We need a small unmanned catamaran that surveys harbours, canals and lakes on its own: depth, water quality and pictures of quay walls. It's for our hydrography group and the field stations we work with, twelve boats a year, so researchers have to be able to open it, rewire it and repair it. It runs in fresh and salt water, in waves to 0.3 m, and in as little as 0.4 m of water. Survey speed is 1 m/s, with four hours on a charge at an average draw of 230 W, and 1 km of radio reach. Our chargers are for 12.8 V lithium packs. Electrics out in the weather must be IP67. I want a stop button that halts everything that moves but leaves the computer logging.

It carries two instruments we already own. The survey buoy is a 400 mm sphere with a 448 mm rim, 14 mm thick, that takes M5 screws on a 213 mm radius. It weighs 13 kg, is self-contained and floats by itself, and it needs clear water below and sky above. The sonde is 76 mm across, 417 mm long and 2.2 kg, with an M8 thread in its base, and hangs on a 7 mm tether. It has to reach 30 m in under two minutes, sometimes with another 3 kg hung from it, and be held safely while the boat travels. The camera looks ahead and should tip up by 25 degrees.

Assembled, the boat goes through a 1.1 m gate, stands on a flat slipway with the buoy fitted, and weighs 72 kg complete so that four of us can carry it. Taken apart, every piece fits a van rack 2 m long and 0.6 m wide. Aim for €20,000 a boat in parts and shop time, without buoy and sonde. How you make it and who supplies it is open.

# The design

**1. What the water and the slipway ask**

Four hours at 230 W is 920 Wh. The winch must lift the sonde, whatever ballast it needs, and 3 kg more. The frame's worst cases are ashore: hung from its legs with the buoy overhanging the bow, or standing on its hulls with everything between them bearing on the legs. I assume a 200 N knock on the lowest point of each drive when it touches ground.

**2. The sonde goes down between the hulls**

Over the side, a 110 mm guide outside a 1.0 m boat makes 1.11 m and misses the gate. On the centreline the cast doesn't heel the boat. The order from aft is electronics housing, winch, mast with sonde, then the buoy just ahead of the bows with open water under it.

**3. Two fixed propellers, no rudder**

One motor with a rudder can't steer while the boat hovers for a cast, and its wake would run along the centreline. Two outboards 800 mm apart steer by differing speed.

- Each has a 120 W direct-drive motor rated at 0.5 N m. At 2,000 rpm that is 0.5 × 209 = 105 W.
- I estimate 38 N per propeller at 1 m/s and 45 N when moored. The fore bearing's wave washer holds 110 N, so thrust doesn't shift the shaft.
- The 25 × 3.5 mm tube sees most in the knock: 200 N × 0.32 m = 64 N m at the bracket's lower edge, about 60 MPa with its 1 mm flat.
- The bracket is 7.94 mm plate, 62 mm wide. The knock gives 200 N × 0.4 m = 80 N m, or 137 MPa across a knob hole before its gussets help; beside their welds 5052 yields at about 90 MPa or less, so the knock would bend it. It needs a thicker plate or ribs on top before release, and then a test.

**4. Hulls for 24 copies a year**

Hand-laid glass costs too many hours at this price, and closed moulds cost too much for 24 hulls. ASA sheet drawn over a plug suits the number. The hull is symmetrical about its centreline, so one plug serves both sides. Flared sides and ends leaning 2 degrees let it release.

- Each hull is 1,742 mm long, 188 mm wide and 290 mm deep, with a 3 mm skin.
- Thin ASA can't take point loads. A 6 mm plywood core, battens and bulkheads stiffen it, and 9.5 mm aluminium plates under the core spread the load of each foot and outboard. Closed stainless sleeves take the knobs, so no deck screw opens a leak.
- The hull's edge stands in a polyurethane-filled groove under the deck, which absorbs forming tolerance.
- A rubber shoe 40 mm deep under each bow works with the two skegs as feet. The buoy's sounder then clears flat ground by about 37 mm.

**5. A frame that fits the rack**

With fixed legs the frame would be 904 mm wide. The legs therefore slide onto short spigots, which leaves 534 mm. A ball lock pin keeps each leg on, and a screw from below takes out the play.

- Rails and beams are 50 × 30 × 2 mm 6061-T6 box section, sawn, drilled and welded.
- Lifted by the legs, the overhang bends each rail by about 60 N m at the fore leg, or 18 MPa at the bolt hole there.
- Ashore, a fore leg carries about 250 N at 221 mm from its spigot's root. That is 55 N m and 22 MPa.

**6. Winch, sheave and docking**

The sonde alone weighs only about 4 N in water and would stream away. A stainless sinker, 1.55 kg with its two eye bolts, brings it to 17 N in water and 37 N in air. It fills the sonde's only thread, so the extra 3 kg hangs on a loop of cord through both eyes, under the middle of the sonde. Docked, the eyes are below the funnel's rim, and the load stays out of the guide.

- Reel: with 3 kg added, 66 N × 0.141 m on the full drum is 9.3 N m, against 10 rated and 16 peak. The worm gear locks itself and is the brake.
- Thirty metres take 40 turns. At 25 rpm that is 96 s.
- The shaft is 20 mm stainless in two 6004 bearings. The core is turned acetal and the flanges are routed HDPE.
- Sheave: acetal on a 10 mm pin. It runs 4 mm under the mast head, so the 7 mm tether can't jump out.
- A funnel leads the sonde into a box-section guide. A switch sees its body, and the winch creeps until its shoulder meets a conical seat.

**7. Camera held by teeth**

About 1 kg at 100 mm is 1 N m on the tilt axis. Two serrated plates with 60 teeth carry it by shape, in steps of 6 degrees, so this axis needs no motor.

**8. Processes that need no large tools**

- Plates and folded sheet: 5052-H32, laser-cut and bent. Thick plates get an inside radius of 14 mm.
- Sealed round bodies (pods, camera): turned 6061-T6, anodised.
- Propellers, funnel and dock seat: sintered PA12, since their curved forms would each need a mould.
- Shafts, sleeves and sinker: 316.

**9. Power, boards and cables**

- One 12.8 V, 48 Ah pack hangs under each hatch lid and lifts out with it. Its motor controller sits on a heat plate bedded on the hull's bottom, where the water cools it.
- Two 36 Ah packs would hold 922 Wh, just the 920 Wh needed, and fall short as they age. Two of 48 Ah hold 1,229 Wh, and 983 Wh when they have aged to 80%. Each weighs 5.2 kg and has 32 cells of 6 Ah, 32 mm across and 70 mm long, which lie eight in a row and four high in a case of 270 × 84 × 170 mm.
- Bought: packs, motors, controllers, PC, radio, receivers, converters, slip ring, winch gearmotor, bearings, seals and connectors.
- Three boards of our own handle fusing, steering and the winch.
- The stop button drops a contactor that feeds both motors and the winch. The PC is fed ahead of it.
- Every cable that enters the housing does so through a plug. No M12 plug fits a socket of another supply.

**Making, in order**

1. Bond core, battens, backing plates, sleeves, bulkheads and foam under each deck, and the hatch coaming on top.
2. Bed the heat plate, bond deck to shell, then add bow guard, shoe and motor controller.
3. Weld and coat frame, legs, mast, arch and housing; set the rivet nuts.
4. Build winch, outboards, camera and electronics tray on the bench.

**Assembly and service**

1. Pin the legs to the frame and knob their feet to the decks.
2. Screw down winch and yoke; add mast, sonde, sinker and buoy.
3. Fit housing, lid and antenna arch.
4. Clamp on the outboards, lower the batteries and plug in.

Mast, arch, housing and outboards come off by hand knobs once their cables are unplugged; for the mast, the sonde comes off its tether first. The tray lifts out of the housing in one piece, once its leads to the walls are off and the main switch and stop button, which reach in over its port edge, are taken out of the wall.

**Check against the brief**

- 1.1 m gate: met, 1.0 m.
- Van rack: met; longest piece about 1.77 m, widest 534 mm.
- 72 kg: missed. My estimate is 83.5 kg before cables, still to be weighed. Carried without the buoy and the two 5.2 kg packs it is 83.5 − 13 − 10.4 = 60.1 kg before cables: will you accept that, or must at least 11.5 kg, plus the weight of the cables, come out of frame, plates and hulls?
- Four hours at 230 W: met on paper with new packs, 1,229 / 230 = 5.3 h; with packs aged to 80% it is 2 × 12.8 × 48 × 0.8 / 230 = 4.3 h, too close to call. A discharge test has to confirm the charge they give. At full power expect about 4 h from new packs.
- 12.8 V chargers: met; both packs are 12.8 V lithium.
- 1 m/s: to be tested; 76 N of estimated thrust is available, but the drag has yet to be worked out.
- 0.4 m of water: to be tested; I expect 0.31 m to the skeg tips.
- 0.3 m waves: to be tested. With the extra mass, freeboard is only about 90 mm, so crests will wash the decks: the hatch seals must prove tight under them, or the hulls need more freeboard.
- 30 m in two minutes: met on paper, 96 s.
- 3 kg extra: to be tested; it takes 9.3 of 10 N m before friction in sheave and tether, which must be worked out; past 10 it needs a stronger gearmotor. The load hangs from the sinker's two eye bolts.
- Sonde held in transit: to be tested; with the extra 3 kg, missed. The dock doesn't hold that load: it hangs on its cord in the water, where it will drag and swing, so it needs a holder on the frame.
- Camera up 25 degrees: met, 30.
- Buoy: met; its rim lies on two arms under four M5 screws, with nothing above or below the sphere.
- Fresh and salt water: to be tested; stainless screws in aluminium need rinsing and watching, and the outboards need anodes, which aren't in the model yet.
- Standing with the buoy on: met, about 37 mm clear.
- Opened, rewired and repaired by researchers: to be tested. The housing lid has four latches and the cables have plugs, but the decks are bonded on, so the hulls can be reached inside only through their hatches; a trial must show that a controller can be changed that way.
- Stop button: met; the PC stays fed.
- Radio reach of 1 km: to be tested.
- Surveying on its own: not shown; PC, GNSS and compass are aboard, but the steering software has to be proved on the water.
- IP67: to be tested. Connectors, winch drive, slip ring, switches, lamp, compass, radio, GNSS antenna and line counter are specified to that rating; outboards and camera must still be leak-tested. Hatch and housing sponges only keep out waves and rain.
- €20,000: not costed; parts and shop time must be added up before release. One plug each for hull and deck, laser-cut plate and sawn sections serve it.

Still open: the sheave is 60 mm at the tether, small for a 7 mm cable, so the tether is a wearing part; the sheave must grow to the bend its maker allows. The reel has no level wind and no slip clutch, so a snag at 30 m, where the drum's radius is down to 100 mm, can pull 16 / 0.1 = 160 N at peak and 25 / 0.1 = 250 N at stall: it needs a clutch or a proven current limit. The foam totals 12 litres, which helps a leaking hull but won't float a flooded boat: do you want more?

The model below still has its full weight. I won't release it until the open points above are closed and either you have accepted the carrying weight or the surplus is out.

design.py (build123d, millimetres) builds the pieces and their assembly, and ends with product, the parts list, where each made piece names the folder of its shop programs. Part 1 of 4:

FILE: design.py
"""Survey catamaran with tether winch, guide mast and survey buoy. x forward, y to port, z up from the skegs' tips."""

import functools
import math

from build123d import *


# Sheet and plate gauges
SKIN, GUSSET, PLATE, HEAVY, THICK = 1.9, 3.04, 4.76, 6.35, 7.94
SKIN_BEND, PLATE_BEND = 2.5, 14  # inside radii
EDGE_BREAK = 0.25  # milled on the cut edges of plates that are too long for the tumbler
CLEAR = {3: 3.4, 4: 4.5, 5: 5.5, 6: 6.6, 8: 9}  # clearance holes
PITCH = {3: 0.5, 4: 0.7, 5: 0.8, 6: 1, 8: 1.25}
PRESS, SLIP = 0.01, 0.02  # a bearing ring's interference, and its play where it floats
RIVET_NUT, LAMP_NUT = 9, 6  # holes for rivet nuts M6 and M4
KNOB_STUD, DECK_STUD, KNOB_THREAD = 20, 25, 12
NYLON_WASHER = {4: 0.8, 5: 1}  # thickness of the washers that seal a screw's head
VENT, VENT_HEIGHT = 4, 20  # drain hole in a closed tube

# Hulls: z = 0 is the deck's top
DECK_Z, HULL_Y = 400, 400
SHELL = 3
BOND = 1.5  # polyurethane between the hull's edge and the deck
SEAM_INSET = 5.5  # core, battens and stern plate end so far inside the sheer, and form a groove with the deck's lip
BATTEN, BATTEN_X, BULKHEAD_BED = (9, 12), (160, 1700), 2  # the battens' width and depth, and the adhesive round a bulkhead
# Stations: x, half breadth at the sheer, depth
STATIONS = [(48, 14, 230), (185, 45, 250), (340, 73, 269), (570, 90, 284), (850, 94, 290), (1100, 90, 289), (1340, 75, 283), (1600, 44, 268), (1790, 13, 252)]
AFT_BULKHEAD, FORE_BULKHEAD = STATIONS[3], STATIONS[6]
END_RADIUS, END_RAKE = 6, 2  # stem and transom lean for draft
UNTRIMMED = 15  # the formed shell reaches this far above the deck before it is trimmed
LIP_GAP, LIP_DEPTH, DECK_EDGE, DRAFT = 2.5, 14, 3.6, 3
PLY = 6  # deck core and bulkheads
UNDER_CORE = -SHELL - PLY
UNDER_BATTEN = UNDER_CORE - BATTEN[1]
SLEEVE_D, SLEEVE_FLANGE, SLEEVE_LENGTH, SLEEVE_THREAD = 12, 18, 22, 16  # closed stainless nuts for the deck's knobs
BACKING = 9.53  # plates under the core, on which the sleeves' flanges bear
HATCH_X, HATCH = 1065, (380, 130, 45)  # length, width, corner radius
OPENING, UPSTAND = (320, 92, 20), 6
COAMING, HATCH_LID = THICK, THICK
SPONGE, SPONGE_SQUEEZED, GASKET_WIDTH, GASKET_EDGE = 6, 4, 10, 2.5  # a narrow, deep ring, which two screws can squeeze
GASKET_SPACER = 10  # rings under the lid, on which the screws tighten
HATCH_INSERT = (8, 7.5)  # stainless thread inserts M8 x 1 in the coaming
HATCH_Z = COAMING + SPONGE_SQUEEZED
HATCH_SCREWS = [(-178, 0), (178, 0)]
BATTERY_SCREWS = [(x, y) for x in (-120, 120) for y in (-28, 0, 28)]
BATTERY = (270, 84, 170)
HANDLE_SPAN, HANDLE_HEIGHT, HANDLE_ROD, HANDLE_BEND, HANDLE_THREAD = 124, 34, 8, 13, 10
SOCKET_X, SOCKET_THREAD = (280, 824), 20
STERN_KNOB_X, FOOT_KNOB_Y = (70, 123), 25
FLOAT_LENGTH, FLOAT_HEIGHT, FLOAT_ROOT, FLOAT_TAPER = 380, 120, 108, 6.5
CONTROLLER, CONTROLLER_X = (36, 84, 26), 1100  # on the hull's bottom, under the hatch
HEAT_PLATE, HEAT_PLATE_Z = (124, 56), -277
CABLE_PORT = (20, -30, 20)  # y, z, diameter in the aft bulkhead; the motor lead's plug passes it
GUARD_WIDTH, GUARD_DEPTH, GUARD_LENGTH = 24, 19, 228
# Ashore the boat stands on its skegs and keel shoes, with the buoy's sounder clear of the ground
SHOE_X, SHOE_Z, SHOE_RISE = 1400, -280, 2.6  # the keel's place and slope there
SHOE_LENGTH, SHOE_DEPTH, SHOE_WIDTHS, SHOE_HOLLOW, SHOE_RAKE = 200, 40, (30, 22), 2.5, 45

# Outboards: a pod's z points forward, its x up
TUBE_X, TUBE_D, TUBE_WALL, TUBE_TOP = 12, 25, 3.5, 467
TUBE_FLAT, TUBE_FLAT_TOP = 1, -6  # lies on the bracket and ends under its edge, which sets the pod's heading and depth
BOOT_THREAD, BOOT_PITCH, TUBE_THREAD = 20, 1.5, 13  # M20 x 1.5 for the gland in the tube's top
POD_Z, POD_D, POD_BORE = 92, 70, 60
POD_TAIL, POD_SHOULDER, POD_JOINT, POD_SPIGOT, POD_NOSE = -52, -22, 24, 45, 134
POD_SEAT, POD_PASSAGE, POD_RELIEF = 26, 27, 21  # seat for bearing 6000 and seal 10 x 26 x 7
POD_BEARING_Z, POD_SEAL_Z, WAVE_WASHER = (-30, 92), (-44, -51), 1
SKEG_ROOT, SKEG_TONGUE, SKEG_SLOT = (-12, 14), 10, HEAVY + 0.15
POD_GROOVE, POD_SCREW_Z, POD_SCREW_ANGLES = (38.5, 41.9, 56), 30.5, (60, 180, 300)  # groove for O-ring 56 x 2.5
POD_STEP, SEAL_STEP, SEAL_RAMP = 34, 1, 3  # a bore is wider at its screw holes, so that the O-ring passes them untouched and is squeezed on a ramp
POD_FLAT, TUBE_FLANGE, FLANGE_SCREW, FLANGE_THREAD = 29, 39, 14.5, 9  # the tube's welded flange is screwed onto a flat of the pod
PILOT, PILOT_BORE, SOCKET_D, SOCKET_FLOOR, TUBE_SEAL = 4, 25.1, 24.5, 15.5, (30.5, 1.5)  # recess for O-ring 25 x 2
TUBE_FOOT = POD_FLAT - PILOT
MOTOR_PLUG_Z = (6, 30)  # above the tube's foot
LEAD_WAY, POD_THREAD = (20.5, 10, 38), 8  # the leads' way to the stator: radius, diameter, depth
STATOR_Z, ROTOR_Z, ROTOR_SEAT, ROTOR_PRESS = (57, 82), (56, 83), 12, 0.03
SHAFT_D, SHAFT_MIDDLE, SHAFT_THREAD_Z, SHAFT_END = 10, 13, -79, -94
# At 2000 rpm and 1 m/s the propeller takes the motor's 0.5 N m and gives 38 N; moored, the current limit holds it at 1870 rpm and 45 N
PROP_PITCH, PROP_HUB, PROP_Z, DRIVE_PIN_Z = 90, 38, (-80, -54), -58
BLADE = [(15, 20, 7), (27, 23, 5.5), (39, 24, 4), (49, 21, 3), (56, 15, 2.4), (60, 8, 1.8)]  # radius, chord, thickness
BRACKET_X = TUBE_X + TUBE_D / 2 - TUBE_FLAT
BRACKET_WIDTH, BRACKET_TIP, BRACKET_DROP, BRACKET_GUSSET_Y = 62, 150, 80, 27
U_BOLT_Z, U_BOLT_SPAN = (-20, -68), TUBE_D + 6
BOOT_HEIGHT = 76

# Frame of box section 50 x 30 x 2
BOX_H, BOX_W, BOX_WALL, BOX_RADIUS = 50, 30, 2, 3
RAIL_Y, RAIL_TOP, RAIL_AFT, RAIL_FORE = 159, 490, 260, 1525
RAIL_Z, RAIL_OUT = RAIL_TOP - BOX_H / 2, RAIL_Y + BOX_W / 2
BEAM_X = RAIL_AFT - BOX_W / 2
CROSS_X = (525, 850, 1370)
PAD_LENGTH, PAD_FACE = 70, RAIL_OUT + PLATE  # spreads a leg's moment over the rail's thin wall
LEG_X, LEG_Z, LEG_START, KNEE_Y, LEG_SLOPE = (525, 1290), 455, PAD_FACE + 5, 294, 45
SPIGOT, SPIGOT_LENGTH = (45, 25, 2.5), 88
CLAMP_Y, SPIGOT_DROP = 225, (BOX_W - 2 * BOX_WALL - SPIGOT[1]) / 2  # a screw from below draws the spigot onto the arm's floor
LOCK_PIN_Y, ARM_HOLE, SPIGOT_HOLE, LOCK_GRIP = 198, 8.2, 9, 50.8  # for a ball lock pin 5/16 x 2 in
EYE_Y, EYE_BOSS, EYE_BOSS_LENGTH, EYE_THREAD = 277, 16, BOX_W + 4, 14  # the boss is welded into both walls of the arm
FOOT_WIDTH, FOOT_Y = 62, (317, 452)
SHIN_LENGTH = (LEG_Z - DECK_Z - THICK) / math.sin(math.radians(LEG_SLOPE))
ON_RAILS, ON_YOKE, ARCH_BASE = RAIL_TOP + PLATE, RAIL_TOP + HEAVY, RAIL_TOP + THICK

# Electronics housing: z = 0 is the floor's underside
HOUSING_X, HOUSING_Y, HOUSING_HEIGHT = (280, 805), 138, 201
KNEE_X, LID_SLOPE, LID_GAP, SKIRT = 582, 17, 2, 25
LID_SEAL, LID_SEAL_SQUEEZED = 6, 4
LID_Y = HOUSING_Y + LID_GAP
LID_X = (HOUSING_X[0] - LID_GAP - SKIN, HOUSING_X[1] + LID_GAP + SKIN)
TAB, TAB_HOLE = (80, 30), 15
REAR_KNOB_Y, SIDE_KNOB_X = 110, 780
LATCH_Y, SIDE_LATCH_X, LATCH_STUD = 62, 694, 12
KEEPER_DROP, LATCH_DROP = 15, 52  # from the lid's top
SIDE_SOCKET = (724, 55)
STOP_BUTTON, MAIN_SWITCH, PANEL_HOLE = (620, 110), (555, 110), 22  # on the port side
SWITCH_BODY = (48, 45)  # square, depth
FRONT_SOCKETS, VENT_PLUG = [*((y, 72) for y in range(-100, 101, 40)), (60, 42), (100, 42)], (0, 42)  # y and height in the front wall
ARCH_SOCKETS = [(370, 150), (400, 150)]  # x and height in the port side, for backup aerial and compass
SIGNAL_THREAD, SIGNAL_TAIL, SIGNAL_PLUG = 12, 10, 42  # M12 connectors: how far they reach in and out
TRAY_X, TRAY_Y, MOUNT_HEIGHT, MOUNT_THREAD = (302, 782), 115, 15, 6
MOUNTS = [(x, y) for x in (320, 742) for y in (-85, 85)]
TRAY_Z = ON_RAILS + SKIN + MOUNT_HEIGHT
# Bought modules: x, y, length, width, height
PC, SWITCH, GNSS = (410, 52, 140, 90, 55), (530, 52, 70, 80, 28), (600, 52, 50, 70, 24)
CONTACTOR, RECEIVER = (665, 60, 48, 56, 52), (758, 24, 28, 44, 14)
CONVERTERS = [(x, -56, 44, 70, 24) for x in (360, 412, 464)]
MODULES = [PC, SWITCH, GNSS, CONTACTOR, RECEIVER, *CONVERTERS]
EAR, EAR_REACH = 2, 6
# Boards: x, y, length, width
HELM_BOARD, WINCH_BOARD, FUSE_BOARD = (535, -55, 70, 80), (604, -55, 54, 60), (684, -47, 96, 110)
BOARDS, BOARD, BOARD_CORNER, BOARD_HOLE, STANDOFF = [HELM_BOARD, WINCH_BOARD, FUSE_BOARD], 1.6, 2, 4.5, 12
# Their plugs and terminals, from the board's middle
HELM_PLUGS = {"supply": (-28, 0), "pc": (-10, 33), "receiver": (10, 33), "compass": (27, 21), "port": (27, 7), "starboard": (27, -4), "power": (27, -19), "winch": (10, -32), "mast": (-13, -32)}
WINCH_PLUGS = {"supply": (-10, 23), "motor": (10, 23), "helm": (-8, -22), "encoder": (10, -22)}
FUSE_PLUGS = {"starboard": (-16, 47), "port": (16, 47), "12 V": (-33, -48), "5 V": (-18, -48), "24 V": (-3, -48), "stop": (12, -48), "coil": (27, -48), "helm": (42, 14)}
PACK_PITCH = 6.35  # of the fuse board's two terminals for the packs' cores of 4 mm2

# Antenna arch
POST, ARCH_X, ARCH_LEAN, ARCH_TOP = 30, 485, 7.5, 970
ARCH_LENGTH = (ARCH_TOP - ARCH_BASE) / math.cos(math.radians(ARCH_LEAN))
ARCH_HEAD_X = ARCH_X - ARCH_LENGTH * math.sin(math.radians(ARCH_LEAN))
ARCH_FOOT_X, ARCH_KNOB_X, ARCH_GUSSET = (330, 536), (346, 520), (85, 115)
CROSSBAR, CROSSBAR_Y, CROSSBAR_KNOB_Y, CAP_WIDTH = 10, RAIL_OUT + 2, 137, 36
MOUNT_X, MOUNT_Z, ANTENNA_BOLTS = (366, 440), (895, 970), [(378, 915), (378, 955)]
ANTENNA_X, ANTENNA_Y, ANTENNA_D, ANTENNA_TOP = 424, -207, 42, 1251
RADIO_X, RADIO_Z, RADIO, RADIO_COVER = 414, (622, 793), (82, 32), 51
ANTENNA_JACK = (12, 28)  # from the antenna's axis, and below its clamp
# An arm on the port post holds compass and backup aerial away from the housing's metal and currents
ARM_Z, ARM, ARM_ANGLE = 850, (28, 106), 38
COMPASS, COMPASS_AT, WHIP_AT, WHIP_STUD, WHIP_HEIGHT = (24, 26, 14), 50, 92, 14, 100

# Winch: the reel's pieces have their axis along z
REEL_X, REEL_Z = 1175, 526
FLANGE_D, FLANGE, CORE_D, CORE_WIDTH = 346, 5, 182, 42
SLOT_RADII, SLOT_WIDTH, SLOT_ANGLE, SLOT_GROUPS = (101, 128, 155), 18, 35, 8
TIE_RADIUS, LIGHTENING = 83, (54, 24)
TETHER_D, TETHER_RADIUS, TETHER_OUT = 7, 141, 30000
# Shaft
REEL_SHAFT, REEL_BORE, REEL_SHAFT_END, DRIVE_SLOT = 20, 10.2, 60, (4.2, 6)
SHAFT_WAY, TETHER_WAY = 8, 9
# The tether's plug lies in a pocket of the core, and a curved channel leads the tether from it onto the drum
LEAD_OUT, LEAD_OUT_ANGLE, CHANNEL, CHANNEL_DEPTH = 35, 247.5, 10, 24
ANCHOR_D, ANCHOR_Y, ANCHOR_POCKET_END = 16, (-54, -9), 8
STRAP, STRAP_Y, STRAP_SCREW, STRAP_DEPTH, STRAP_THREAD = (36, 10), -18, 14, 8.4, 12
KEY, KEY_LENGTH, KEY_DEPTH = 6, 40, 3.5  # parallel key DIN 6885 A 6 x 6 x 40
SPACER_D, FLANGE_BORE = 26, 26.4
BLOCK_Y, BLOCK_THICK, BLOCK_LENGTH, BLOCK_TOP = 42, 20, 90, 30
BLOCK_SEAT, BLOCK_RELIEF, BLOCK_FOOT_X, BLOCK_THREAD = (42 - PRESS, 12), 36, 36, 13  # seat for bearing 6004
BLOCK_HOLES, DRIVE_THREAD = [(x, y) for x in (-26, 26) for y in (-14, 14)], 12
GEARBOX, SLIP_RING_FLANGE = 40, 10
BLOCK_BASE = ON_RAILS - REEL_Z
BED_X, BED_SLOT, BED_SCREW_X, COVER_SCREW_X = (880, 1250), (990, 36), 935, (1080, 1185)
STIFFENER, STIFFENER_X, STIFFENER_Y = (30, 40), 897, 160
COVER_X = {"starboard": (1055, 1230), "port": (990, 1230)}
COVER_Y, COVER_HEIGHT, COVER_CHAMFER = (38, 142), 118, 26
COVER_CABLE, GROMMET = {"starboard": (-100, 42), "port": (89, 61)}, 10  # y and height of the hole in a cover's aft wall
COVER_SLOT = 7  # lets a cover lift off over its cable

# Buoy yoke and buoy
YOKE_X, YOKE_BEND_X, YOKE_SLOPE, YOKE_Y, YOKE_TIP = 1260, 1552, 23.5, 235, (2008, 202)
YOKE_SCREW_X, YOKE_BRIDGE, YOKE_NOTCH_Y, YOKE_GAP_Y = 1290, (1356, 1425), 45, 75
BUOY_X, BUOY_Z, BUOY_D, BUOY_RIM, BUOY_FLANGE = 1958, 362, 400, 448, 7
BUOY_RIBS, BUOY_BOLT_RADIUS = 24, 213
AERIAL_WAY, AERIAL_STUD = (-0.62, 0, 0.785), 5
BUOY_BOLTS = [(BUOY_BOLT_RADIUS * math.sin(a), s * BUOY_BOLT_RADIUS * math.cos(a)) for s in (-1, 1) for a in (-math.pi / BUOY_RIBS, math.pi / BUOY_RIBS)]

# Mast: x = 0 is the tether's plumb line
MAST_X, MAST_Y, MAST_LENGTH = 1503, 98, 498
MAST_Z = ON_YOKE + PLATE
HEAD_Z = MAST_Z + MAST_LENGTH
BASE_X, MAST_KNOB_X = (-123, 52), (-105, 2)
MAST_GUSSET = (55, 90)
GUIDE, GUIDE_HEIGHT, GUIDE_HOLE = (90, 110, 3, 14), 310, 84  # length, width, wall, corner radius
# The funnel hangs under the yoke; its rounded throat is the tether's fairlead and leads the sonde into its guide
FUNNEL_THROAT, FUNNEL_RIM, FUNNEL_DEPTH, FUNNEL_NECK, FUNNEL_BEND, FUNNEL_WALL, FUNNEL_BEAD = 40, 115, 121, 12, 40, 3, 5
FUNNEL_HUB, FUNNEL_EARS, FUNNEL_FLANGE, FUNNEL_SCREW = 55, (70, 200), 5, (25, 88)
HEAD_X = (-52, 22)
SHELF_X, SHELF_Z, SHELF_Y, CAMERA_BRACKET_Y = (-202, -175), 1003, MAST_Y + POST / 2, MAST_Y + 10
SHEAVE_X, SHEAVE_Z, SHEAVE_PITCH, SHEAVE_D, SHEAVE_WIDTH, SHEAVE_GROOVE = -30, 960, 30, 70, 18, 8
SHEAVE_PIN, PIN_THREAD, PIN_HEAD, PIN_PLAY, PIN_RELIEF = 10, 13, (16, 4), 0.3, (2, 6.2)
CHEEK_Y, CHEEK_WIDTH = 9.5, 40
MAGNET_RADIUS, MAGNET, MAGNET_DEPTH, MAGNET_THREAD = 19, (4, 3), 17, 15.5  # a set screw M6 shuts each magnet in
LAMP_Z, LAMP_SCREWS = 905, (-36, -21)
CABLE_TIE_Z = (660, 775)
SONDE_D, SONDE_Z, SONDE_SHOULDER, SONDE_THREAD, BAIL_Z = 76, (395, 812), 20, 14, 868
SINKER, SINKER_RECESS, SINKER_EYE_Y = 43.5, (14, 15.5), 18  # with it and its eye bolts the sonde weighs 17 N in water
# The winch creeps from the dock switch's signal until the sonde's shoulder lies in the seat's cone
DOCK_SENSOR_Z, SEAT_Z, SEAT_HOLE, SEAT_RIM, SEAT_PLAY = 782, 790, 44, 4, 0.3
SEAT_SCREW_Y, SEAT_SCREW_Z, SEAT_PILOT = 22, 805, (3.4, 12)

# Camera: its pieces have their axis along z, the tilt axis at z = 0, and x up
CAMERA_X, CAMERA_Z, CAMERA_D, CAMERA_BORE = 1353, 1072, 84, 76
CAMERA_BACK, CAMERA_JOINT, CAMERA_SPIGOT, CAMERA_FRONT = 51, 74, 94, 204
CAMERA_NOSE, CAMERA_FLOOR, CAMERA_HOLLOW = 21, 63, 58
CAMERA_GROOVE, CAMERA_SCREW_Z, CAMERA_SCREW_ANGLES = (87, 90.4, 72), 79.5, (90, 210, 330)  # groove for O-ring 72 x 2.5
CAMERA_STEP = 82.5
TEST_PORT_Z, TEST_PORT_THREAD, TEST_PORT_WAY = 28, 11, 3.3  # a screw in the stalk shuts the port through which the housing is leak-tested
TEST_PORT_RECESS = (24, 1)  # diameter and depth in the floor; leads the way out on both sides of the module's foot
WINDOW_D, WINDOW, APERTURE, WINDOW_Z = 50, 4, 40, 184
CAMERA_GLAND, MODULE_SCREW = (-16, -16), 22
POST_D, POST_SHOULDER, LUG_D, LUG, LUG_ROOT, LUG_TAIL = 40, 22, 26, 8.5, 18, 21.8
LOCK_PLATE, PEG, PEG_DEPTH, PEG_RADIUS = (25, 2.5), 3, 4.5, 9  # serrated plates, pegged into the lugs
LUG_FACES = (LOCK_PLATE[1], LOCK_PLATE[1] + LUG)
CAMERA_THREAD, MODULE_THREAD, POST_THREAD = 6, 6, 10
POST_HEIGHT = CAMERA_Z - SHELF_Z - PLATE
POST_SCREW, SHELF_CABLE, SHELF_GROMMET, SHELF_SLOT = 12, (12, 29), 9, 5.5
TILT = (-6, 30)
GNSS_ANTENNA_Y = 85

RAIL_NUT_X = [*ARCH_KNOB_X, SIDE_KNOB_X, BED_SCREW_X, *COVER_SCREW_X, YOKE_SCREW_X, *(MAST_X + x for x in MAST_KNOB_X)]
SIDES = (-1, 1)  # starboard, port
UP = (Align.CENTER, Align.CENTER, Align.MIN)
DOWN = (Align.CENTER, Align.CENTER, Align.MAX)
sin, cos, tan = (lambda a, f=f: f(math.radians(a)) for f in (math.sin, math.cos, math.tan))


# Sketches and features that many pieces share


def outline(points, radius=0, radii=()):
    """A polygon with rounded corners: one radius for all, or one for each."""
    with BuildSketch() as s:
        Polygon(*points, align=None)
        for point, r in zip(points, radii or [radius] * len(points)):
            if r:
                fillet(s.vertices().sort_by_distance((*point, 0))[0], r)
    face = s.sketch.face()
    return face if face.normal_at().Z > 0 else -face


def rectangle(xs, ys, radius=0):
    return outline([(xs[0], ys[0]), (xs[1], ys[0]), (xs[1], ys[1]), (xs[0], ys[1])], radius)


def both_sides(points):
    """The outline whose half at positive y is given."""
    return [*points, *((x, -y) for x, y in reversed(points))]


def beside(points, distance):
    """The line that runs to the left of the points, at that distance."""
    ways = [(Vector(*b) - Vector(*a)).normalized() for a, b in zip(points, points[1:])]
    pairs = zip([ways[0], *ways], [*ways, ways[-1]])
    return [tuple(Vector(*p) + Vector(0, 0, 1).cross(a + b) * distance / (1 + a.dot(b)))[:2] for p, (a, b) in zip(points, pairs)]


def folded(points, thickness, radius):
    """The section of a sheet that lies to the left of the points and is bent at each corner."""
    left = [(Vector(*b) - Vector(*a)).cross(Vector(*c) - Vector(*b)).Z > 0 for a, b, c in zip(points, points[1:], points[2:])]
    near = [0, *(radius + thickness * turn for turn in left), 0]
    far = [0, *(radius + thickness * (not turn) for turn in left), 0]
    return outline([*points, *reversed(beside(points, thickness))], radii=[*near, *reversed(far)])


def drill(places, diameter, depth=None):
    with Locations(*places):
        Hole(diameter / 2, depth)


def tap_blind(places, size, depth):
    """A blind thread, with its core drilled three pitches deeper."""
    drill(places, size, depth)
    drill(places, size - PITCH[size], depth + 3 * PITCH[size])


def sink(size):
    """The countersink's diameter for ISO 10642."""
    return round(2.24 * size + 0.2, 2)


def countersink(places, size):
    with Locations(*places):
        CounterSinkHole(CLEAR[size] / 2, sink(size) / 2, 8, counter_sink_angle=90)


def plate(face, thickness, *holes):
    """A flat piece; holes are (places, diameter)."""
    with BuildPart() as p:
        extrude(face, thickness)
        for places, diameter in holes:
            drill(places, diameter)
    return p.part


def turned(profile, radii=()):
    """A round piece about z, from its half section (radius, z)."""
    with BuildPart() as p:
        revolve(Plane.XZ * outline(profile, radii=radii), Axis.Z)
    return p.part


def box_tube(width, height, length, wall=BOX_WALL, radius=BOX_RADIUS, start=0, end=0):
    """Box section along x from 0; start and end lean the saw cuts, which pass through the axis."""
    with BuildPart() as p:
        with BuildSketch(Plane.YZ.offset(-height)):
            RectangleRounded(width, height, radius)
            RectangleRounded(width - 2 * wall, height - 2 * wall, radius - wall, mode=Mode.SUBTRACT)
        extrude(amount=length + 2 * height)
        split(bisect_by=Plane((0, 0, 0), z_dir=(1, 0, -tan(start))))
        split(bisect_by=Plane((length, 0, 0), z_dir=(-1, 0, tan(end))))
    return p.part


def at(point, z=(0, 0, 1), x=None):
    return Plane(point, x_dir=x or ((0, 1, 0) if abs(z[0]) > 0.9 else (1, 0, 0)), z_dir=z).location


UPRIGHT = lambda x, y, z: at((x, y, z), (1, 0, 0), (0, 0, 1))


def around(radius, z, angles):
    """Places on a cylinder about z that look outward."""
    return [at((radius * cos(a), radius * sin(a), z), (cos(a), sin(a), 0), (0, 0, 1)) for a in angles]


def circle(radius, count, start=0, z=0):
    return [(radius * cos(start + 360 * k / count), radius * sin(start + 360 * k / count), z) for k in range(count)]


# Hulls


def station(x, half, depth, inset, top, rake=0):
    """One section of the hull, inset from its skin: flared sides and an elliptical bilge."""
    bilge, low = 1.1 * half, half - min(10, half / 3)
    turn = bilge - depth
    side = [(low + (half - low) * (z - turn) / (-SHELL - turn) - inset, z) for z in (top, (top + turn) / 2, (top + 3 * turn) / 4)]
    side += [((low - inset) * cos(a), turn - (bilge - inset) * sin(a)) for a in (4, 22, 45, 68)]
    points = [Vector(x - z * tan(rake), y, z) for y, z in [*side, (0, inset - depth), *((-y, z) for y, z in reversed(side))]]
    steps = [0, 3, 4.5, 5.7, 6.4, 7.2, 8.1]
    return Wire([Edge.make_spline(points, parameters=[*steps, 9, *(18 - s for s in reversed(steps))]), Edge.make_line(points[-1], points[0])])


@functools.cache
def hull_body(inset, top):
    """The solid hull inside its skin, up to the height top; stem and transom have rounded edges."""
    reach = END_RADIUS - inset
    stern, bow = ([station(x + way * (END_RADIUS - reach * sin(a)), half, depth, END_RADIUS - reach * cos(a), top, way * END_RAKE) for a in (0, 30, 60, 90)] for (x, half, depth), way in ((STATIONS[0], 1), (STATIONS[-1], -1)))
    with BuildPart() as p:
        for sections in ([stern[0], *(station(*row, inset, top) for row in STATIONS[1:-1]), bow[0]], stern, bow):
            add(Solid.make_loft(sections))
    return p.part


def sheer(outward):
    """The hull's plan at the deck, grown outward."""
    (aft, aft_half, _), (fore, fore_half, _) = STATIONS[0], STATIONS[-1]
    points = [(aft + END_RADIUS, aft_half + outward), *((x, half + outward) for x, half, _ in STATIONS[1:-1]), (fore - END_RADIUS, fore_half + outward)]
    with BuildSketch() as s:
        with BuildLine():
            side = Spline(*points)
            for end, x in ((0, aft - outward), (1, fore + outward)):
                corner = side @ end + (side % end) * ((x - (side @ end).X) / (side % end).X)
                nose = Vector(x, max(corner.Y - abs(x - (side @ end).X), 1))
                Bezier(side @ end, corner, nose)
                Line(nose, (x, 0))
            mirror(about=Plane.XZ)
        make_face()
    face = s.sketch.face()
    return face if face.normal_at().Z > 0 else -face


def opening(outward, x=HATCH_X):
    length, width, radius = OPENING
    return rectangle((x - length / 2 - outward, x + length / 2 + outward), (-width / 2 - outward, width / 2 + outward), radius + outward)


def hatch_outline(inset=0):
    length, width, radius = HATCH
    return rectangle((inset - length / 2, length / 2 - inset), (inset - width / 2, width / 2 - inset), radius - inset)


def deck_body(inset, bottom, top):
    """The solid deck inside its skin, with the boss that becomes the hatch's upstand."""
    with BuildPart() as p:
        loft([Pos(0, 0, z) * sheer(LIP_GAP + SHELL - inset - (z + SHELL) * tan(DRAFT)) for z in (bottom, -inset)], ruled=True)
        if not inset:
            fillet(p.edges().group_by(Axis.Z)[-1], DECK_EDGE)
        extrude(Pos(0, 0, -inset) * opening(SHELL - inset + inset * tan(DRAFT)), top + inset, taper=DRAFT)
    return p.part


DECK_SOCKETS = [(x, 0) for x in SOCKET_X]
DECK_KNOBS = [*((x, 0) for x in STERN_KNOB_X), *((x, s * FOOT_KNOB_Y) for x in LEG_X for s in SIDES)]


def make_hull_shell():
    with BuildPart() as p:
        add(hull_body(0, UNTRIMMED))
        add(hull_body(SHELL, UNTRIMMED), mode=Mode.SUBTRACT)
        split(bisect_by=Plane.XY.offset(-SHELL - BOND), keep=Keep.BOTTOM)
    return p.part


def make_deck():
    with BuildPart() as p:
        add(deck_body(0, -LIP_DEPTH, UPSTAND))
        add(deck_body(SHELL, -LIP_DEPTH - 1, UPSTAND + 1), mode=Mode.SUBTRACT)
        drill(DECK_SOCKETS, SOCKET_THREAD + 0.5)
        drill(DECK_KNOBS, CLEAR[6])
    return p.part


def make_deck_core():
    with BuildPart() as p:
        extrude(sheer(-SEAM_INSET), PLY)
        extrude(opening(1), PLY, mode=Mode.SUBTRACT)
        drill(DECK_SOCKETS, SOCKET_THREAD + 1)
        drill(DECK_KNOBS, SLEEVE_D + 0.4)
    return p.part


def make_sheer_batten():
    """The port one; turned over, it is the starboard one."""
    width, depth = BATTEN
    edge = sheer(-SEAM_INSET)
    with BuildPart() as p:
        extrude(rectangle(BATTEN_X, (0, HULL_Y)), depth)
        extrude(edge, depth, mode=Mode.INTERSECT)
        extrude(Pos(0, -width) * edge, depth, mode=Mode.SUBTRACT)
    return p.part


def hull_section(row, inset):
    """Lies flat: its x is the hull's y, its y the hull's z."""
    face = Plane.YZ.to_local_coords(Face(station(0, *row[1:], inset, UNDER_CORE)))
    return face if face.normal_at().Z > 0 else -face


def bulkhead(row, *holes):
    notch = row[1] - SEAM_INSET - BATTEN[0] - 1
    with BuildPart() as p:
        add(plate(hull_section(row, SHELL + BULKHEAD_BED), PLY, *holes))
        for s in SIDES:
            extrude(rectangle((s * notch, s * HULL_Y), (UNDER_BATTEN - 0.3, 0)), PLY, mode=Mode.SUBTRACT)
    return p.part


def make_aft_bulkhead():
    return bulkhead(AFT_BULKHEAD, ([CABLE_PORT[:2]], CABLE_PORT[2]))


def make_fore_bulkhead():
    return bulkhead(FORE_BULKHEAD)


def make_hull_seam():
    """The adhesive in the deck's groove: it laps the hull's edge by 9 outside and 16 inside."""
    with BuildPart() as p:
        loft([Pos(0, 0, z) * sheer(LIP_GAP - (z + SHELL) * tan(DRAFT)) for z in (0.5 - LIP_DEPTH, -SHELL)], ruled=True)
        extrude(Pos(0, 0, -SHELL) * sheer(1 - SHELL), UNDER_BATTEN + SHELL)
        extrude(sheer(-SEAM_INSET), UNDER_BATTEN, mode=Mode.SUBTRACT)
        add(make_hull_shell(), mode=Mode.SUBTRACT)
    return p.part


def make_bulkhead_bed(row):
    with BuildPart() as p:
        extrude(hull_section(row, SHELL - 0.3), PLY)
        extrude(hull_section(row, SHELL + BULKHEAD_BED), PLY, mode=Mode.SUBTRACT)
        split(bisect_by=Plane.XZ.offset(-UNDER_BATTEN))
    return p.part


CONTROLLER_SCREWS = [(s * (CONTROLLER[1] / 2 + EAR_REACH), 0) for s in SIDES]


def make_heat_plate():
    length, width = HEAT_PLATE
    return plate(rectangle((-length / 2, length / 2), (-width / 2, width / 2), 6), PLATE, (CONTROLLER_SCREWS, 4))


def make_heat_bed():
    """Leads the controller's heat to the hull's bottom, and so to the water."""
    with BuildPart() as p:
        with Locations((CONTROLLER_X, 0, HEAT_PLATE_Z)):
            Box(HEAT_PLATE[0], 2 * HEAT_PLATE[1], 20, align=DOWN)
        add(hull_body(SHELL, UNTRIMMED), mode=Mode.INTERSECT)
    return p.part


def make_foot_backing_plate():
    return plate(rectangle((-30, 30), (-55, 55), 6), BACKING, ([(0, s * FOOT_KNOB_Y) for s in SIDES], SLEEVE_D + 0.4))


def make_stern_backing_plate():
    """Fills the stern from side to side, so that the outboard's moment goes into both walls."""
    with BuildSketch() as s:
        add(sheer(-SEAM_INSET))
        add(rectangle((STERN_KNOB_X[0] - 12, BATTEN_X[0] - 2), (-HULL_Y, HULL_Y)), mode=Mode.INTERSECT)
        fillet(s.vertices(), 3)
    return plate(s.sketch.face(), BACKING, ([(x, 0) for x in STERN_KNOB_X], SLEEVE_D + 0.4))


def core_sleeve_blank():
    shank, flange, grip = SLEEVE_D / 2, SLEEVE_FLANGE / 2, PLY + BACKING
    return turned([(0, 0), (shank - 0.5, 0), (shank, -0.5), (shank, -grip), (flange, -grip), (flange, -SLEEVE_LENGTH), (0, -SLEEVE_LENGTH)])


def make_core_sleeve():
    with BuildPart() as p:
        add(core_sleeve_blank())
        tap_blind([(0, 0, 0)], 6, SLEEVE_THREAD)
    return p.part


def make_buoyancy_block():
    tip = FLOAT_ROOT / 2 - FLOAT_LENGTH * tan(FLOAT_TAPER)
    with BuildPart() as p:
        extrude(outline(both_sides([(FLOAT_LENGTH / 2, tip), (-FLOAT_LENGTH / 2, FLOAT_ROOT / 2)])), FLOAT_HEIGHT / 2, both=True)
    return p.part


def guard_section():
    return outline(both_sides([(GUARD_DEPTH, GUARD_WIDTH / 2), (0, GUARD_WIDTH / 2)]), radii=(10, 1, 1, 10))


def make_bow_guard():
    return plate(guard_section(), GUARD_LENGTH)


def shoe_section():
    root, sole = (width / 2 for width in SHOE_WIDTHS)
    with BuildSketch() as s:
        with BuildLine():
            FilletPolyline((-root, SHOE_HOLLOW), (-sole, -SHOE_DEPTH), (sole, -SHOE_DEPTH), (root, SHOE_HOLLOW), radius=5)
            ThreePointArc((root, SHOE_HOLLOW), (0, 0), (-root, SHOE_HOLLOW))
        make_face()
    return s.sketch.face()


def make_keel_shoe():
    with BuildPart() as p:
        extrude(Plane.YZ * shoe_section(), SHOE_LENGTH, both=True)
        for s in SIDES:
            split(bisect_by=Plane((s * SHOE_LENGTH / 2, 0, 0), z_dir=(-s, 0, tan(SHOE_RAKE))))
    return p.part


def make_hatch_coaming():
    with BuildPart() as p:
        extrude(hatch_outline(), COAMING)
        extrude(opening(SHELL + 1, 0), COAMING, mode=Mode.SUBTRACT)
        drill(HATCH_SCREWS, HATCH_INSERT[0])
    return p.part


def make_hatch_gasket():
    with BuildPart() as p:
        extrude(hatch_outline(GASKET_EDGE), SPONGE)
        extrude(opening((HATCH[1] - OPENING[1]) / 2 - GASKET_EDGE - GASKET_WIDTH, 0), SPONGE, mode=Mode.SUBTRACT)
        drill(HATCH_SCREWS, GASKET_SPACER)
    return p.part


HANDLE_SCREWS = [at((s * HANDLE_SPAN / 2, 0, 0), (0, 0, -1)) for s in SIDES]


def make_hatch_lid():
    return plate(hatch_outline(), HATCH_LID, (HATCH_SCREWS, CLEAR[6]), (BATTERY_SCREWS, CLEAR[5]), (HANDLE_SCREWS, CLEAR[4]))


def make_hatch_handle():
    half = HANDLE_SPAN / 2
    with BuildPart() as p:
        with BuildLine(Plane.XZ) as path:
            FilletPolyline((-half, 0), (-half, HANDLE_HEIGHT), (half, HANDLE_HEIGHT), (half, 0), radius=HANDLE_BEND)
        with BuildSketch(Plane((-half, 0, 0))):
            Circle(HANDLE_ROD / 2)
        sweep(path=path.line)
        tap_blind(HANDLE_SCREWS, 4, HANDLE_THREAD)
    return p.part


# Outboards

U_BOLT_HOLES = [(s * U_BOLT_SPAN / 2, z) for z in U_BOLT_Z for s in SIDES]


def make_motor_bracket():
    half = BRACKET_WIDTH / 2
    with BuildPart() as p:
        extrude(Plane.XZ * folded([(BRACKET_TIP, THICK), (BRACKET_X, THICK), (BRACKET_X, -BRACKET_DROP)], THICK, PLATE_BEND), half, both=True)
        fillet(p.edges().filter_by(Axis.Z).group_by(Axis.X)[-1], 8)
        fillet(p.edges().filter_by(Axis.X).group_by(Axis.Z)[0], 3)
        drill([(x, 0) for x in STERN_KNOB_X], CLEAR[6])
        drill([at((BRACKET_X, y, z), (-1, 0, 0)) for y, z in U_BOLT_HOLES], CLEAR[6], THICK + 1)
    return p.part


def make_bracket_gusset():
    return plate(outline([(0, -PLATE_BEND), (0, -60), (3, -60), (43, -3), (43, 0), (PLATE_BEND, 0)]), GUSSET)


TUBE_LENGTH = TUBE_TOP - POD_Z - TUBE_FOOT
TUBE_FLAT_Z = [DECK_Z + z - POD_Z - TUBE_FOOT for z in (-BRACKET_DROP, TUBE_FLAT_TOP)]
FLANGE_SCREWS = [(a * FLANGE_SCREW, b * FLANGE_SCREW) for a in SIDES for b in SIDES]


def motor_tube_blank():
    outer, inner = TUBE_D / 2, TUBE_D / 2 - TUBE_WALL
    return turned([(inner, 0), (outer - 1, 0), (outer, 1), (outer, TUBE_LENGTH), (inner, TUBE_LENGTH)])


def make_motor_tube():
    top = [(0, 0, TUBE_LENGTH)]
    with BuildPart() as p:
        add(motor_tube_blank())
        extrude(Plane.XZ * rectangle((TUBE_D / 2 - TUBE_FLAT, TUBE_D), TUBE_FLAT_Z), TUBE_D, both=True, mode=Mode.SUBTRACT)
        drill(top, BOOT_THREAD, TUBE_THREAD)
        drill(top, BOOT_THREAD - BOOT_PITCH, TUBE_THREAD + 3 * BOOT_PITCH)
    return p.part


def make_tube_flange():
    half = TUBE_FLANGE / 2
    return plate(rectangle((-half, half), (-half, half), 4), HEAVY, ([(0, 0)], TUBE_D + 0.2), (FLANGE_SCREWS, CLEAR[4]))


def sealed_spigot(bore, joint, step, groove, end):
    """Half section from the joint on: the land for the screws, the O-ring's groove and a lead-in."""
    spigot, (groove_from, groove_to, root) = bore / 2 - 0.03, groove
    land = spigot + SEAL_STEP
    return [(land, joint), (land, step - 0.5), (spigot, step + 0.5), (spigot, groove_from), (root / 2, groove_from), (root / 2, groove_to), (spigot, groove_to), (spigot, end - 0.8), (spigot - 0.8, end)]


def sealed_mouth(bore, joint, step):
    """Half section of the bore that goes over it, from the joint inward."""
    wide = bore / 2 + SEAL_STEP
    return [(wide + 0.5, joint), (wide, joint + 0.5), (wide, step), (bore / 2, step + SEAL_RAMP)]


def pod_body_blank():
    """Both outer rings slide into their seats; the wave washer holds the aft one against its shoulder."""
    seat, seal_seat, relief = (POD_SEAT + SLIP) / 2, (POD_SEAT - PRESS) / 2, POD_RELIEF / 2
    bearing, seal = POD_BEARING_Z[0], POD_SEAL_Z[0] + 7
    outside = [(PROP_HUB / 2, POD_TAIL), (POD_D / 2, POD_SHOULDER), (POD_D / 2, POD_JOINT), *sealed_spigot(POD_BORE, POD_JOINT, POD_STEP, POD_GROOVE, POD_SPIGOT)]
    inside = [(POD_PASSAGE / 2, POD_SPIGOT), (POD_PASSAGE / 2, bearing + 9), (seat, bearing + 8), (seat, bearing), (relief, bearing), (relief, seal), (seal_seat, seal), (seal_seat, POD_TAIL + 1), (seal_seat + 0.5, POD_TAIL)]
    return turned(outside + inside, [0, 20])


POD_THREADS = around(POD_BORE / 2 + SEAL_STEP, POD_SCREW_Z, POD_SCREW_ANGLES)
FLANGE_THREADS = [at((POD_FLAT, y, z), (1, 0, 0)) for y, z in FLANGE_SCREWS]
POD_FLAT_Z = [s * (TUBE_FLANGE + 1) / 2 for s in SIDES]


def make_pod_body():
    mouth = [at((POD_FLAT, 0, 0), (1, 0, 0))]
    with BuildPart() as p:
        add(pod_body_blank())
        extrude(Plane.XZ * rectangle((POD_FLAT, POD_D), POD_FLAT_Z), POD_D, both=True, mode=Mode.SUBTRACT)
        drill(mouth, *TUBE_SEAL)
        drill(mouth, PILOT_BORE, PILOT + 1)
        drill(mouth, SOCKET_D, POD_FLAT - SOCKET_FLOOR)
        drill([(LEAD_WAY[0], 0, POD_SPIGOT)], *LEAD_WAY[1:])
        tap_blind(FLANGE_THREADS, 4, FLANGE_THREAD)
        tap_blind(POD_THREADS, 4, POD_THREAD)
        with BuildSketch(Plane.YZ.offset(SKEG_TONGUE - POD_D / 2)):
            with Locations((0, sum(SKEG_ROOT) / 2)):
                SlotCenterToCenter(SKEG_ROOT[1] - SKEG_ROOT[0], SKEG_SLOT, rotation=90)
        extrude(amount=-SKEG_TONGUE, mode=Mode.SUBTRACT)
    return p.part


def motor_can_blank():
    """The fore bearing floats in its seat, on a wave washer that is stronger than the propeller's thrust."""
    bore, seat, bearing = POD_BORE / 2, (POD_SEAT + SLIP) / 2, POD_BEARING_Z[1]
    floor = bearing + 8 + WAVE_WASHER
    with BuildPart() as p:
        with BuildSketch(Plane.XZ):
            with BuildLine():
                Polyline((POD_D / 2, POD_NOSE - POD_D / 2), (POD_D / 2, POD_JOINT), *sealed_mouth(POD_BORE, POD_JOINT, POD_STEP), (bore, STATOR_Z[1]), (bore - 2.5, STATOR_Z[1]), (bore - 2.5, bearing), (seat + 0.5, bearing), (seat, bearing + 0.5), (seat, floor), (POD_RELIEF / 2, floor), (POD_RELIEF / 2, bearing + 12), (0, bearing + 12), (0, POD_NOSE))
                RadiusArc((0, POD_NOSE), (POD_D / 2, POD_NOSE - POD_D / 2), POD_D / 2)
            make_face()
        revolve(axis=Axis.Z)
    return p.part


POD_SCREWS = around(POD_D / 2 - 0.3, POD_SCREW_Z, POD_SCREW_ANGLES)


def make_motor_can():
    with BuildPart() as p:
        add(motor_can_blank())
        countersink(POD_SCREWS, 4)
        with Locations(*POD_SCREWS):
            Cylinder(sink(4) / 2, 1, align=UP, mode=Mode.SUBTRACT)
    return p.part


def propeller_shaft_blank(stock=0):
    """Stock is what the lathe leaves on the diameters that are ground."""
    track, journal, seat = ((d + stock) / 2 for d in (SHAFT_D, SHAFT_D + PRESS, ROTOR_SEAT + ROTOR_PRESS))
    middle = SHAFT_MIDDLE / 2
    aft, fore = POD_BEARING_Z[0] + 8, POD_BEARING_Z[1]
    return turned([(0, SHAFT_END), (3.2, SHAFT_END), (4, SHAFT_END + 0.8), (4, SHAFT_THREAD_Z), (track - 0.5, SHAFT_THREAD_Z), (track, SHAFT_THREAD_Z + 1), (track, aft - 10), (journal, aft - 9), (journal, aft), (middle, aft), (middle, ROTOR_Z[0]), (seat, ROTOR_Z[0]), (seat, fore - 1), (seat - 0.3, fore), (journal, fore), (journal, fore + 7.5), (journal - 0.5, fore + 8), (0, fore + 8)])


def make_propeller_shaft():
    with BuildPart() as p:
        add(propeller_shaft_blank())
        drill([at((0, 0, DRIVE_PIN_Z), (1, 0, 0))], 3)
    return p.part


def make_propeller():
    aft, fore = PROP_Z
    with BuildPart() as blade:
        for radius, chord, thickness in BLADE:
            with BuildSketch(Plane.YZ.offset(radius)):
                with Locations((0, (aft + fore) / 2)):
                    Ellipse(chord / 2, thickness / 2, rotation=math.degrees(math.atan(PROP_PITCH / (2 * math.pi * radius))))
        loft()
    with BuildPart() as p:
        add(turned([(0, aft), (PROP_HUB / 2 - 2, aft), (PROP_HUB / 2, fore), (0, fore)], (0, 2, 0, 0)))
        with PolarLocations(0, 3, start_angle=0):
            add(blade.part)
        Hole(SHAFT_D / 2 + 0.15)
        with Locations((0, 0, fore)):
            Box(25, 3.3, fore - DRIVE_PIN_Z + 1.5, align=DOWN, mode=Mode.SUBTRACT)
    return p.part


def make_skeg():
    (aft, fore), depth = SKEG_ROOT, POD_Z - POD_D / 2
    return plate(outline([(aft, SKEG_TONGUE), (aft, -3), (-42, -depth), (-20, -depth), (fore, -3), (fore, SKEG_TONGUE)], radii=(0, 4, 4, 8, 4, 0)), HEAVY)


# Frame and legs


def make_rail():
    with BuildPart() as p:
        add(box_tube(BOX_W, BOX_H, RAIL_FORE - RAIL_AFT))
        drill([(x - RAIL_AFT, 0, BOX_H / 2) for x in RAIL_NUT_X], RIVET_NUT, 2 * BOX_WALL)
    return p.part


def make_rear_beam():
    with BuildPart() as p:
        add(box_tube(BOX_W, BOX_H, 2 * RAIL_OUT))
        drill([(RAIL_OUT + s * REAR_KNOB_Y, 0, BOX_H / 2) for s in SIDES], RIVET_NUT, 2 * BOX_WALL)
    return p.part


CROSS_LENGTH = 2 * RAIL_Y - BOX_W


def make_cross_member():
    with BuildPart() as p:
        add(box_tube(BOX_W, BOX_H, CROSS_LENGTH))
        drill([(CROSS_LENGTH / 2, 0, -BOX_H / 2)], VENT, 2 * BOX_WALL)
    return p.part


def make_spigot_pad():
    return plate(rectangle((-PAD_LENGTH / 2, PAD_LENGTH / 2), (-BOX_H / 2, BOX_H / 2), 4), PLATE)


def make_leg_spigot():
    width, height, wall = SPIGOT
    with BuildPart() as p:
        add(box_tube(width, height, SPIGOT_LENGTH, wall))
        drill([at((LOCK_PIN_Y - PAD_FACE, 0, SPIGOT_DROP), (0, 1, 0))], SPIGOT_HOLE)
        drill([(CLAMP_Y - PAD_FACE, 0, -height / 2)], RIVET_NUT, 2 * wall)
    return p.part


def make_leg_arm():
    with BuildPart() as p:
        add(box_tube(BOX_H, BOX_W, KNEE_Y - LEG_START, end=LEG_SLOPE / 2))
        drill([at((LOCK_PIN_Y - LEG_START, 0, 0), (0, 1, 0))], ARM_HOLE)
        drill([(CLAMP_Y - LEG_START, 0, -BOX_W / 2)], CLEAR[6], 2 * BOX_WALL)
        drill([(EYE_Y - LEG_START, 0)], EYE_BOSS)
    return p.part


def eye_boss_blank():
    outer, core = EYE_BOSS / 2 - 0.05, (6 - PITCH[6]) / 2
    return turned([(core, 0), (outer - 0.5, 0), (outer, -0.5), (outer, -EYE_BOSS_LENGTH), (core, -EYE_BOSS_LENGTH)])


def make_eye_boss():
    with BuildPart() as p:
        add(eye_boss_blank())
        drill([(0, 0, 0)], 6, EYE_THREAD)
    return p.part


def make_leg_shin():
    return box_tube(BOX_H, BOX_W, SHIN_LENGTH, start=-LEG_SLOPE / 2, end=90 - LEG_SLOPE)


def make_leg_foot():
    return plate(rectangle((-FOOT_WIDTH / 2, FOOT_WIDTH / 2), FOOT_Y, 5), THICK, ([(0, HULL_Y + s * FOOT_KNOB_Y) for s in SIDES], CLEAR[6]))


# Electronics housing


def roof(x, below=0):
    """The height of the lid's top at x, or of a face that lies so far under it."""
    knee = KNEE_X - below * tan(LID_SLOPE / 2)
    return HOUSING_HEIGHT - below - max(x - knee, 0) * tan(LID_SLOPE)


def roof_line(aft, fore, below=0):
    return [(x, roof(x, below)) for x in (fore, KNEE_X - below * tan(LID_SLOPE / 2), aft)]


RIM = SKIN + LID_SEAL_SQUEEZED
# Latches look outward from the lid's top edge, with their y up
LATCHES = [
    *(at((HOUSING_X[0], s * LATCH_Y, HOUSING_HEIGHT), (-1, 0, 0), (0, -1, 0)) for s in SIDES),
    *(at((SIDE_LATCH_X, s * HOUSING_Y, roof(SIDE_LATCH_X)), (0, s, 0), (-s * cos(LID_SLOPE), 0, s * sin(LID_SLOPE))) for s in SIDES),
]
LATCH_STUDS = [latch * Pos(s * LATCH_STUD, -LATCH_DROP, 0) for latch in LATCHES for s in SIDES]
KEEPER_STUDS = [latch * Pos(s * LATCH_STUD, -KEEPER_DROP, LID_GAP + SKIN) for latch in LATCHES for s in SIDES]
FRONT_HOLES = [*FRONT_SOCKETS, VENT_PLUG]
on_side = lambda places: [(place.position.X, place.position.Z) for place in places]

def make_housing_pan():
    aft, fore = HOUSING_X
    with BuildPart() as p:
        extrude(Plane.XZ * folded([(aft, roof(aft, RIM)), (aft, 0), (fore, 0), (fore, roof(fore, RIM))], SKIN, SKIN_BEND), HOUSING_Y - SKIN, both=True)
        drill(LATCH_STUDS[:4], 3, 2 * SKIN)
        drill([at((fore, y, z), (1, 0, 0)) for y, z in FRONT_HOLES], SIGNAL_THREAD + 0.5, 2 * SKIN)
        drill(MOUNTS, CLEAR[4], 2 * SKIN)
    return p.part


def housing_side(studs, *holes):
    aft, fore = HOUSING_X
    face = outline([(aft, 0), (fore, 0), *roof_line(aft, fore, RIM)], radii=(SKIN + SKIN_BEND, SKIN + SKIN_BEND, 0, 0, 0))
    return plate(face, SKIN, (on_side(studs), 3), ([SIDE_SOCKET], SOCKET_THREAD + 0.5), *holes)


def make_housing_side_starboard():
    return housing_side(LATCH_STUDS[4:6])


def make_housing_side_port():
    return housing_side(LATCH_STUDS[6:], ([STOP_BUTTON, MAIN_SWITCH], PANEL_HOLE + 0.5), (ARCH_SOCKETS, SIGNAL_THREAD + 0.5))


def make_housing_tab():
    length, width = TAB
    return plate(rectangle((-TAB_HOLE, length - TAB_HOLE), (-width / 2, width / 2), 4), PLATE, ([(0, 0)], CLEAR[6]))


def lid_line():
    aft, fore = LID_X
    return [(fore, roof(fore, SKIRT)), *roof_line(aft, fore), (aft, roof(aft, SKIRT))]


def make_housing_lid():
    with BuildPart() as p:
        extrude(Plane.XZ * folded(lid_line(), SKIN, SKIN_BEND), LID_Y, both=True)
        drill(KEEPER_STUDS[:4], 3, 2 * SKIN)
    return p.part


def make_lid_skirt():
    r = SKIN + SKIN_BEND
    return plate(outline([*lid_line(), roof_line(*LID_X, SKIRT)[1]], radii=(0, r, r, r, 0, 0)), SKIN, (on_side(KEEPER_STUDS[4:6]), 3))


ears = lambda x, y, length, width, height: [(x, y + s * (width / 2 + EAR_REACH)) for s in SIDES]
corners = lambda x, y, length, width: [(x + a * (length / 2 - BOARD_HOLE), y + b * (width / 2 - BOARD_HOLE)) for a in SIDES for b in SIDES]
MODULE_SCREWS = [place for module in MODULES for place in ears(*module)]
STANDOFFS = [place for board in BOARDS for place in corners(*board)]


def make_tray():
    return plate(rectangle(TRAY_X, (-TRAY_Y, TRAY_Y), 8), PLATE, (MOUNTS, CLEAR[4]), (MODULE_SCREWS, 4), (STANDOFFS, 4.2))


def bare_board(x, y, length, width):
    return plate(rectangle((-length / 2, length / 2), (-width / 2, width / 2), BOARD_CORNER), BOARD, (corners(0, 0, length, width), 3.2))


def make_helm_board():
    return bare_board(*HELM_BOARD)


def make_winch_board():
    return bare_board(*WINCH_BOARD)


def make_fuse_board():
    return bare_board(*FUSE_BOARD)


# Antenna arch


def make_arch_post():
    with BuildPart() as p:
        add(box_tube(POST, POST, ARCH_LENGTH, start=-ARCH_LEAN, end=-ARCH_LEAN))
        drill([(VENT_HEIGHT, 0, POST / 2)], VENT, 2 * BOX_WALL)
    return p.part


def make_arch_foot():
    return plate(rectangle(ARCH_FOOT_X, (-BOX_W / 2 - 3, BOX_W / 2 + 3), 4), THICK, ([(x, 0) for x in ARCH_KNOB_X], CLEAR[6]))


def make_arch_gusset():
    length, height = ARCH_GUSSET
    top = -height * tan(ARCH_LEAN)
    return plate(outline([(-length, 0), (-6, 0), (-6 * tan(ARCH_LEAN), 6), (top, height), (top - 3, height), (-length, 3)]), GUSSET)


def make_arch_cap():
    return plate(rectangle((-CAP_WIDTH / 2, CAP_WIDTH / 2), (CROSSBAR_KNOB_Y - 11, CROSSBAR_Y), 3), THICK, ([(0, CROSSBAR_KNOB_Y)], 6))


def make_crossbar():
    with BuildPart() as p:
        Box(POST, 2 * CROSSBAR_Y, CROSSBAR, align=UP)
        drill([(0, s * CROSSBAR_KNOB_Y) for s in SIDES], CLEAR[6])
    return p.part


def make_antenna_mount():
    return plate(rectangle(MOUNT_X, MOUNT_Z, 4), HEAVY, (ANTENNA_BOLTS, 6))


along_arm = lambda distance: (distance * sin(ARM_ANGLE), distance * cos(ARM_ANGLE))
COMPASS_SCREWS = [along_arm(y) for _, y in ears(0, COMPASS_AT, *COMPASS)]


def make_compass_arm():
    """The post's axis passes through its origin, and the post's corner lies in its notch."""
    width, length = ARM
    with BuildPart() as p:
        extrude(Rot(0, 0, -ARM_ANGLE) * rectangle((-width / 2, width / 2), (0, length), 4), PLATE)
        extrude(rectangle((-POST, POST / 2 / cos(ARCH_LEAN)), (-POST, POST / 2)), PLATE, mode=Mode.SUBTRACT)
        drill(COMPASS_SCREWS, 4)
        drill([along_arm(WHIP_AT)], SIGNAL_THREAD + 0.5)
    return p.part


# Winch

BED_SCREWS = [(BED_SCREW_X, s * RAIL_Y) for s in SIDES]
COVER_SCREWS = [(x, s * RAIL_Y) for s in SIDES for x in COVER_SCREW_X]
BLOCK_SCREWS = [(REEL_X + a * BLOCK_FOOT_X, s * (BLOCK_Y + BLOCK_THICK / 2)) for s in SIDES for a in SIDES]
TIE_BOLTS = circle(TIE_RADIUS, SLOT_GROUPS, 180 / SLOT_GROUPS)


def make_winch_bed():
    (aft, fore), (slot, half) = BED_X, BED_SLOT
    with BuildPart() as p:
        extrude(outline(both_sides([(aft, RAIL_OUT), (fore, RAIL_OUT), (fore, half), (slot, half)]), 6), PLATE)
        extrude(rectangle((aft + 45, slot - 25), (-120, 120), 12), PLATE, mode=Mode.SUBTRACT)
        drill(BED_SCREWS + COVER_SCREWS + BLOCK_SCREWS, CLEAR[6])
    return p.part


def make_bed_stiffener():
    return box_tube(*STIFFENER, 2 * STIFFENER_Y)


BLOCK_THREADS = [at((s * BLOCK_FOOT_X, BLOCK_BASE, BLOCK_THICK / 2), (0, -1, 0)) for s in SIDES]
DRIVE_THREADS = [at((x, y, 0), (0, 0, -1)) for x, y in BLOCK_HOLES]


def block_outline():
    return rectangle((-BLOCK_LENGTH / 2, BLOCK_LENGTH / 2), (BLOCK_BASE, BLOCK_TOP), 3)


def make_bearing_block():
    """Lies on its outer face; the bearing goes in from the top."""
    seat, seat_depth = BLOCK_SEAT
    with BuildPart() as p:
        extrude(block_outline(), BLOCK_THICK)
        Hole(BLOCK_RELIEF / 2)
        with Locations((0, 0, BLOCK_THICK)):
            CounterSinkHole(seat / 2, seat / 2 + 0.5, seat_depth, counter_sink_angle=90)
        tap_blind(DRIVE_THREADS, 5, DRIVE_THREAD)
        tap_blind(BLOCK_THREADS, 6, BLOCK_THREAD)
    return p.part


def reel_shaft_blank():
    outer, inner, end = (REEL_SHAFT + PRESS) / 2, REEL_BORE / 2, REEL_SHAFT_END
    return turned([(inner, -end), (outer - 0.8, -end), (outer, 0.8 - end), (outer, end - 0.8), (outer - 0.8, end), (inner, end)])


def make_reel_shaft():
    width, depth = DRIVE_SLOT
    with BuildPart() as p:
        add(reel_shaft_blank())
        with BuildSketch(Plane.YZ.offset(REEL_SHAFT / 2 - KEY_DEPTH)):
            SlotOverall(KEY_LENGTH, KEY, rotation=90)
        extrude(amount=KEY, mode=Mode.SUBTRACT)
        with BuildSketch(Plane.YZ):
            with Locations(*((0, s * REEL_SHAFT_END) for s in SIDES)):
                SlotOverall(2 * depth, width, rotation=90)
        extrude(amount=REEL_SHAFT, both=True, mode=Mode.SUBTRACT)
        drill([at((-REEL_SHAFT / 2, 0, 0), (-1, 0, 0))], SHAFT_WAY, REEL_SHAFT / 2)
    return p.part


def reel_core_blank():
    bore, half = REEL_SHAFT / 2 + 0.05, CORE_WIDTH / 2
    return turned([(bore + 1, -half), (CORE_D / 2, -half), (CORE_D / 2, half), (bore + 1, half), (bore, half - 1), (bore, 1 - half)])


KEY_TOP = REEL_SHAFT / 2 - KEY_DEPTH + KEY + 0.3
CORE_HOLES = [place for k, place in enumerate(circle(LIGHTENING[0], SLOT_GROUPS)) if k not in (0, 4, 5)]
LEAD_OUT_CENTRE = Vector(circle(CORE_D / 2 - LEAD_OUT + CHANNEL / 2, 1, LEAD_OUT_ANGLE)[0])
ANCHOR_X, ANCHOR_Z = LEAD_OUT_CENTRE.X - LEAD_OUT, CHANNEL_DEPTH - (CORE_WIDTH + ANCHOR_D) / 2
STRAP_THREADS = [at((ANCHOR_X + s * STRAP_SCREW, STRAP_Y, STRAP_DEPTH - CORE_WIDTH / 2), (0, 0, -1)) for s in SIDES]


def tether_channel():
    with BuildSketch() as s:
        SlotArc(Edge.make_circle(LEAD_OUT, Plane(LEAD_OUT_CENTRE), 180, LEAD_OUT_ANGLE), CHANNEL)
        add(rectangle((ANCHOR_X - CHANNEL / 2, ANCHOR_X + CHANNEL / 2), (LEAD_OUT_CENTRE.Y, ANCHOR_Y[0] + 2 * CHANNEL)))
    return s.sketch.face()
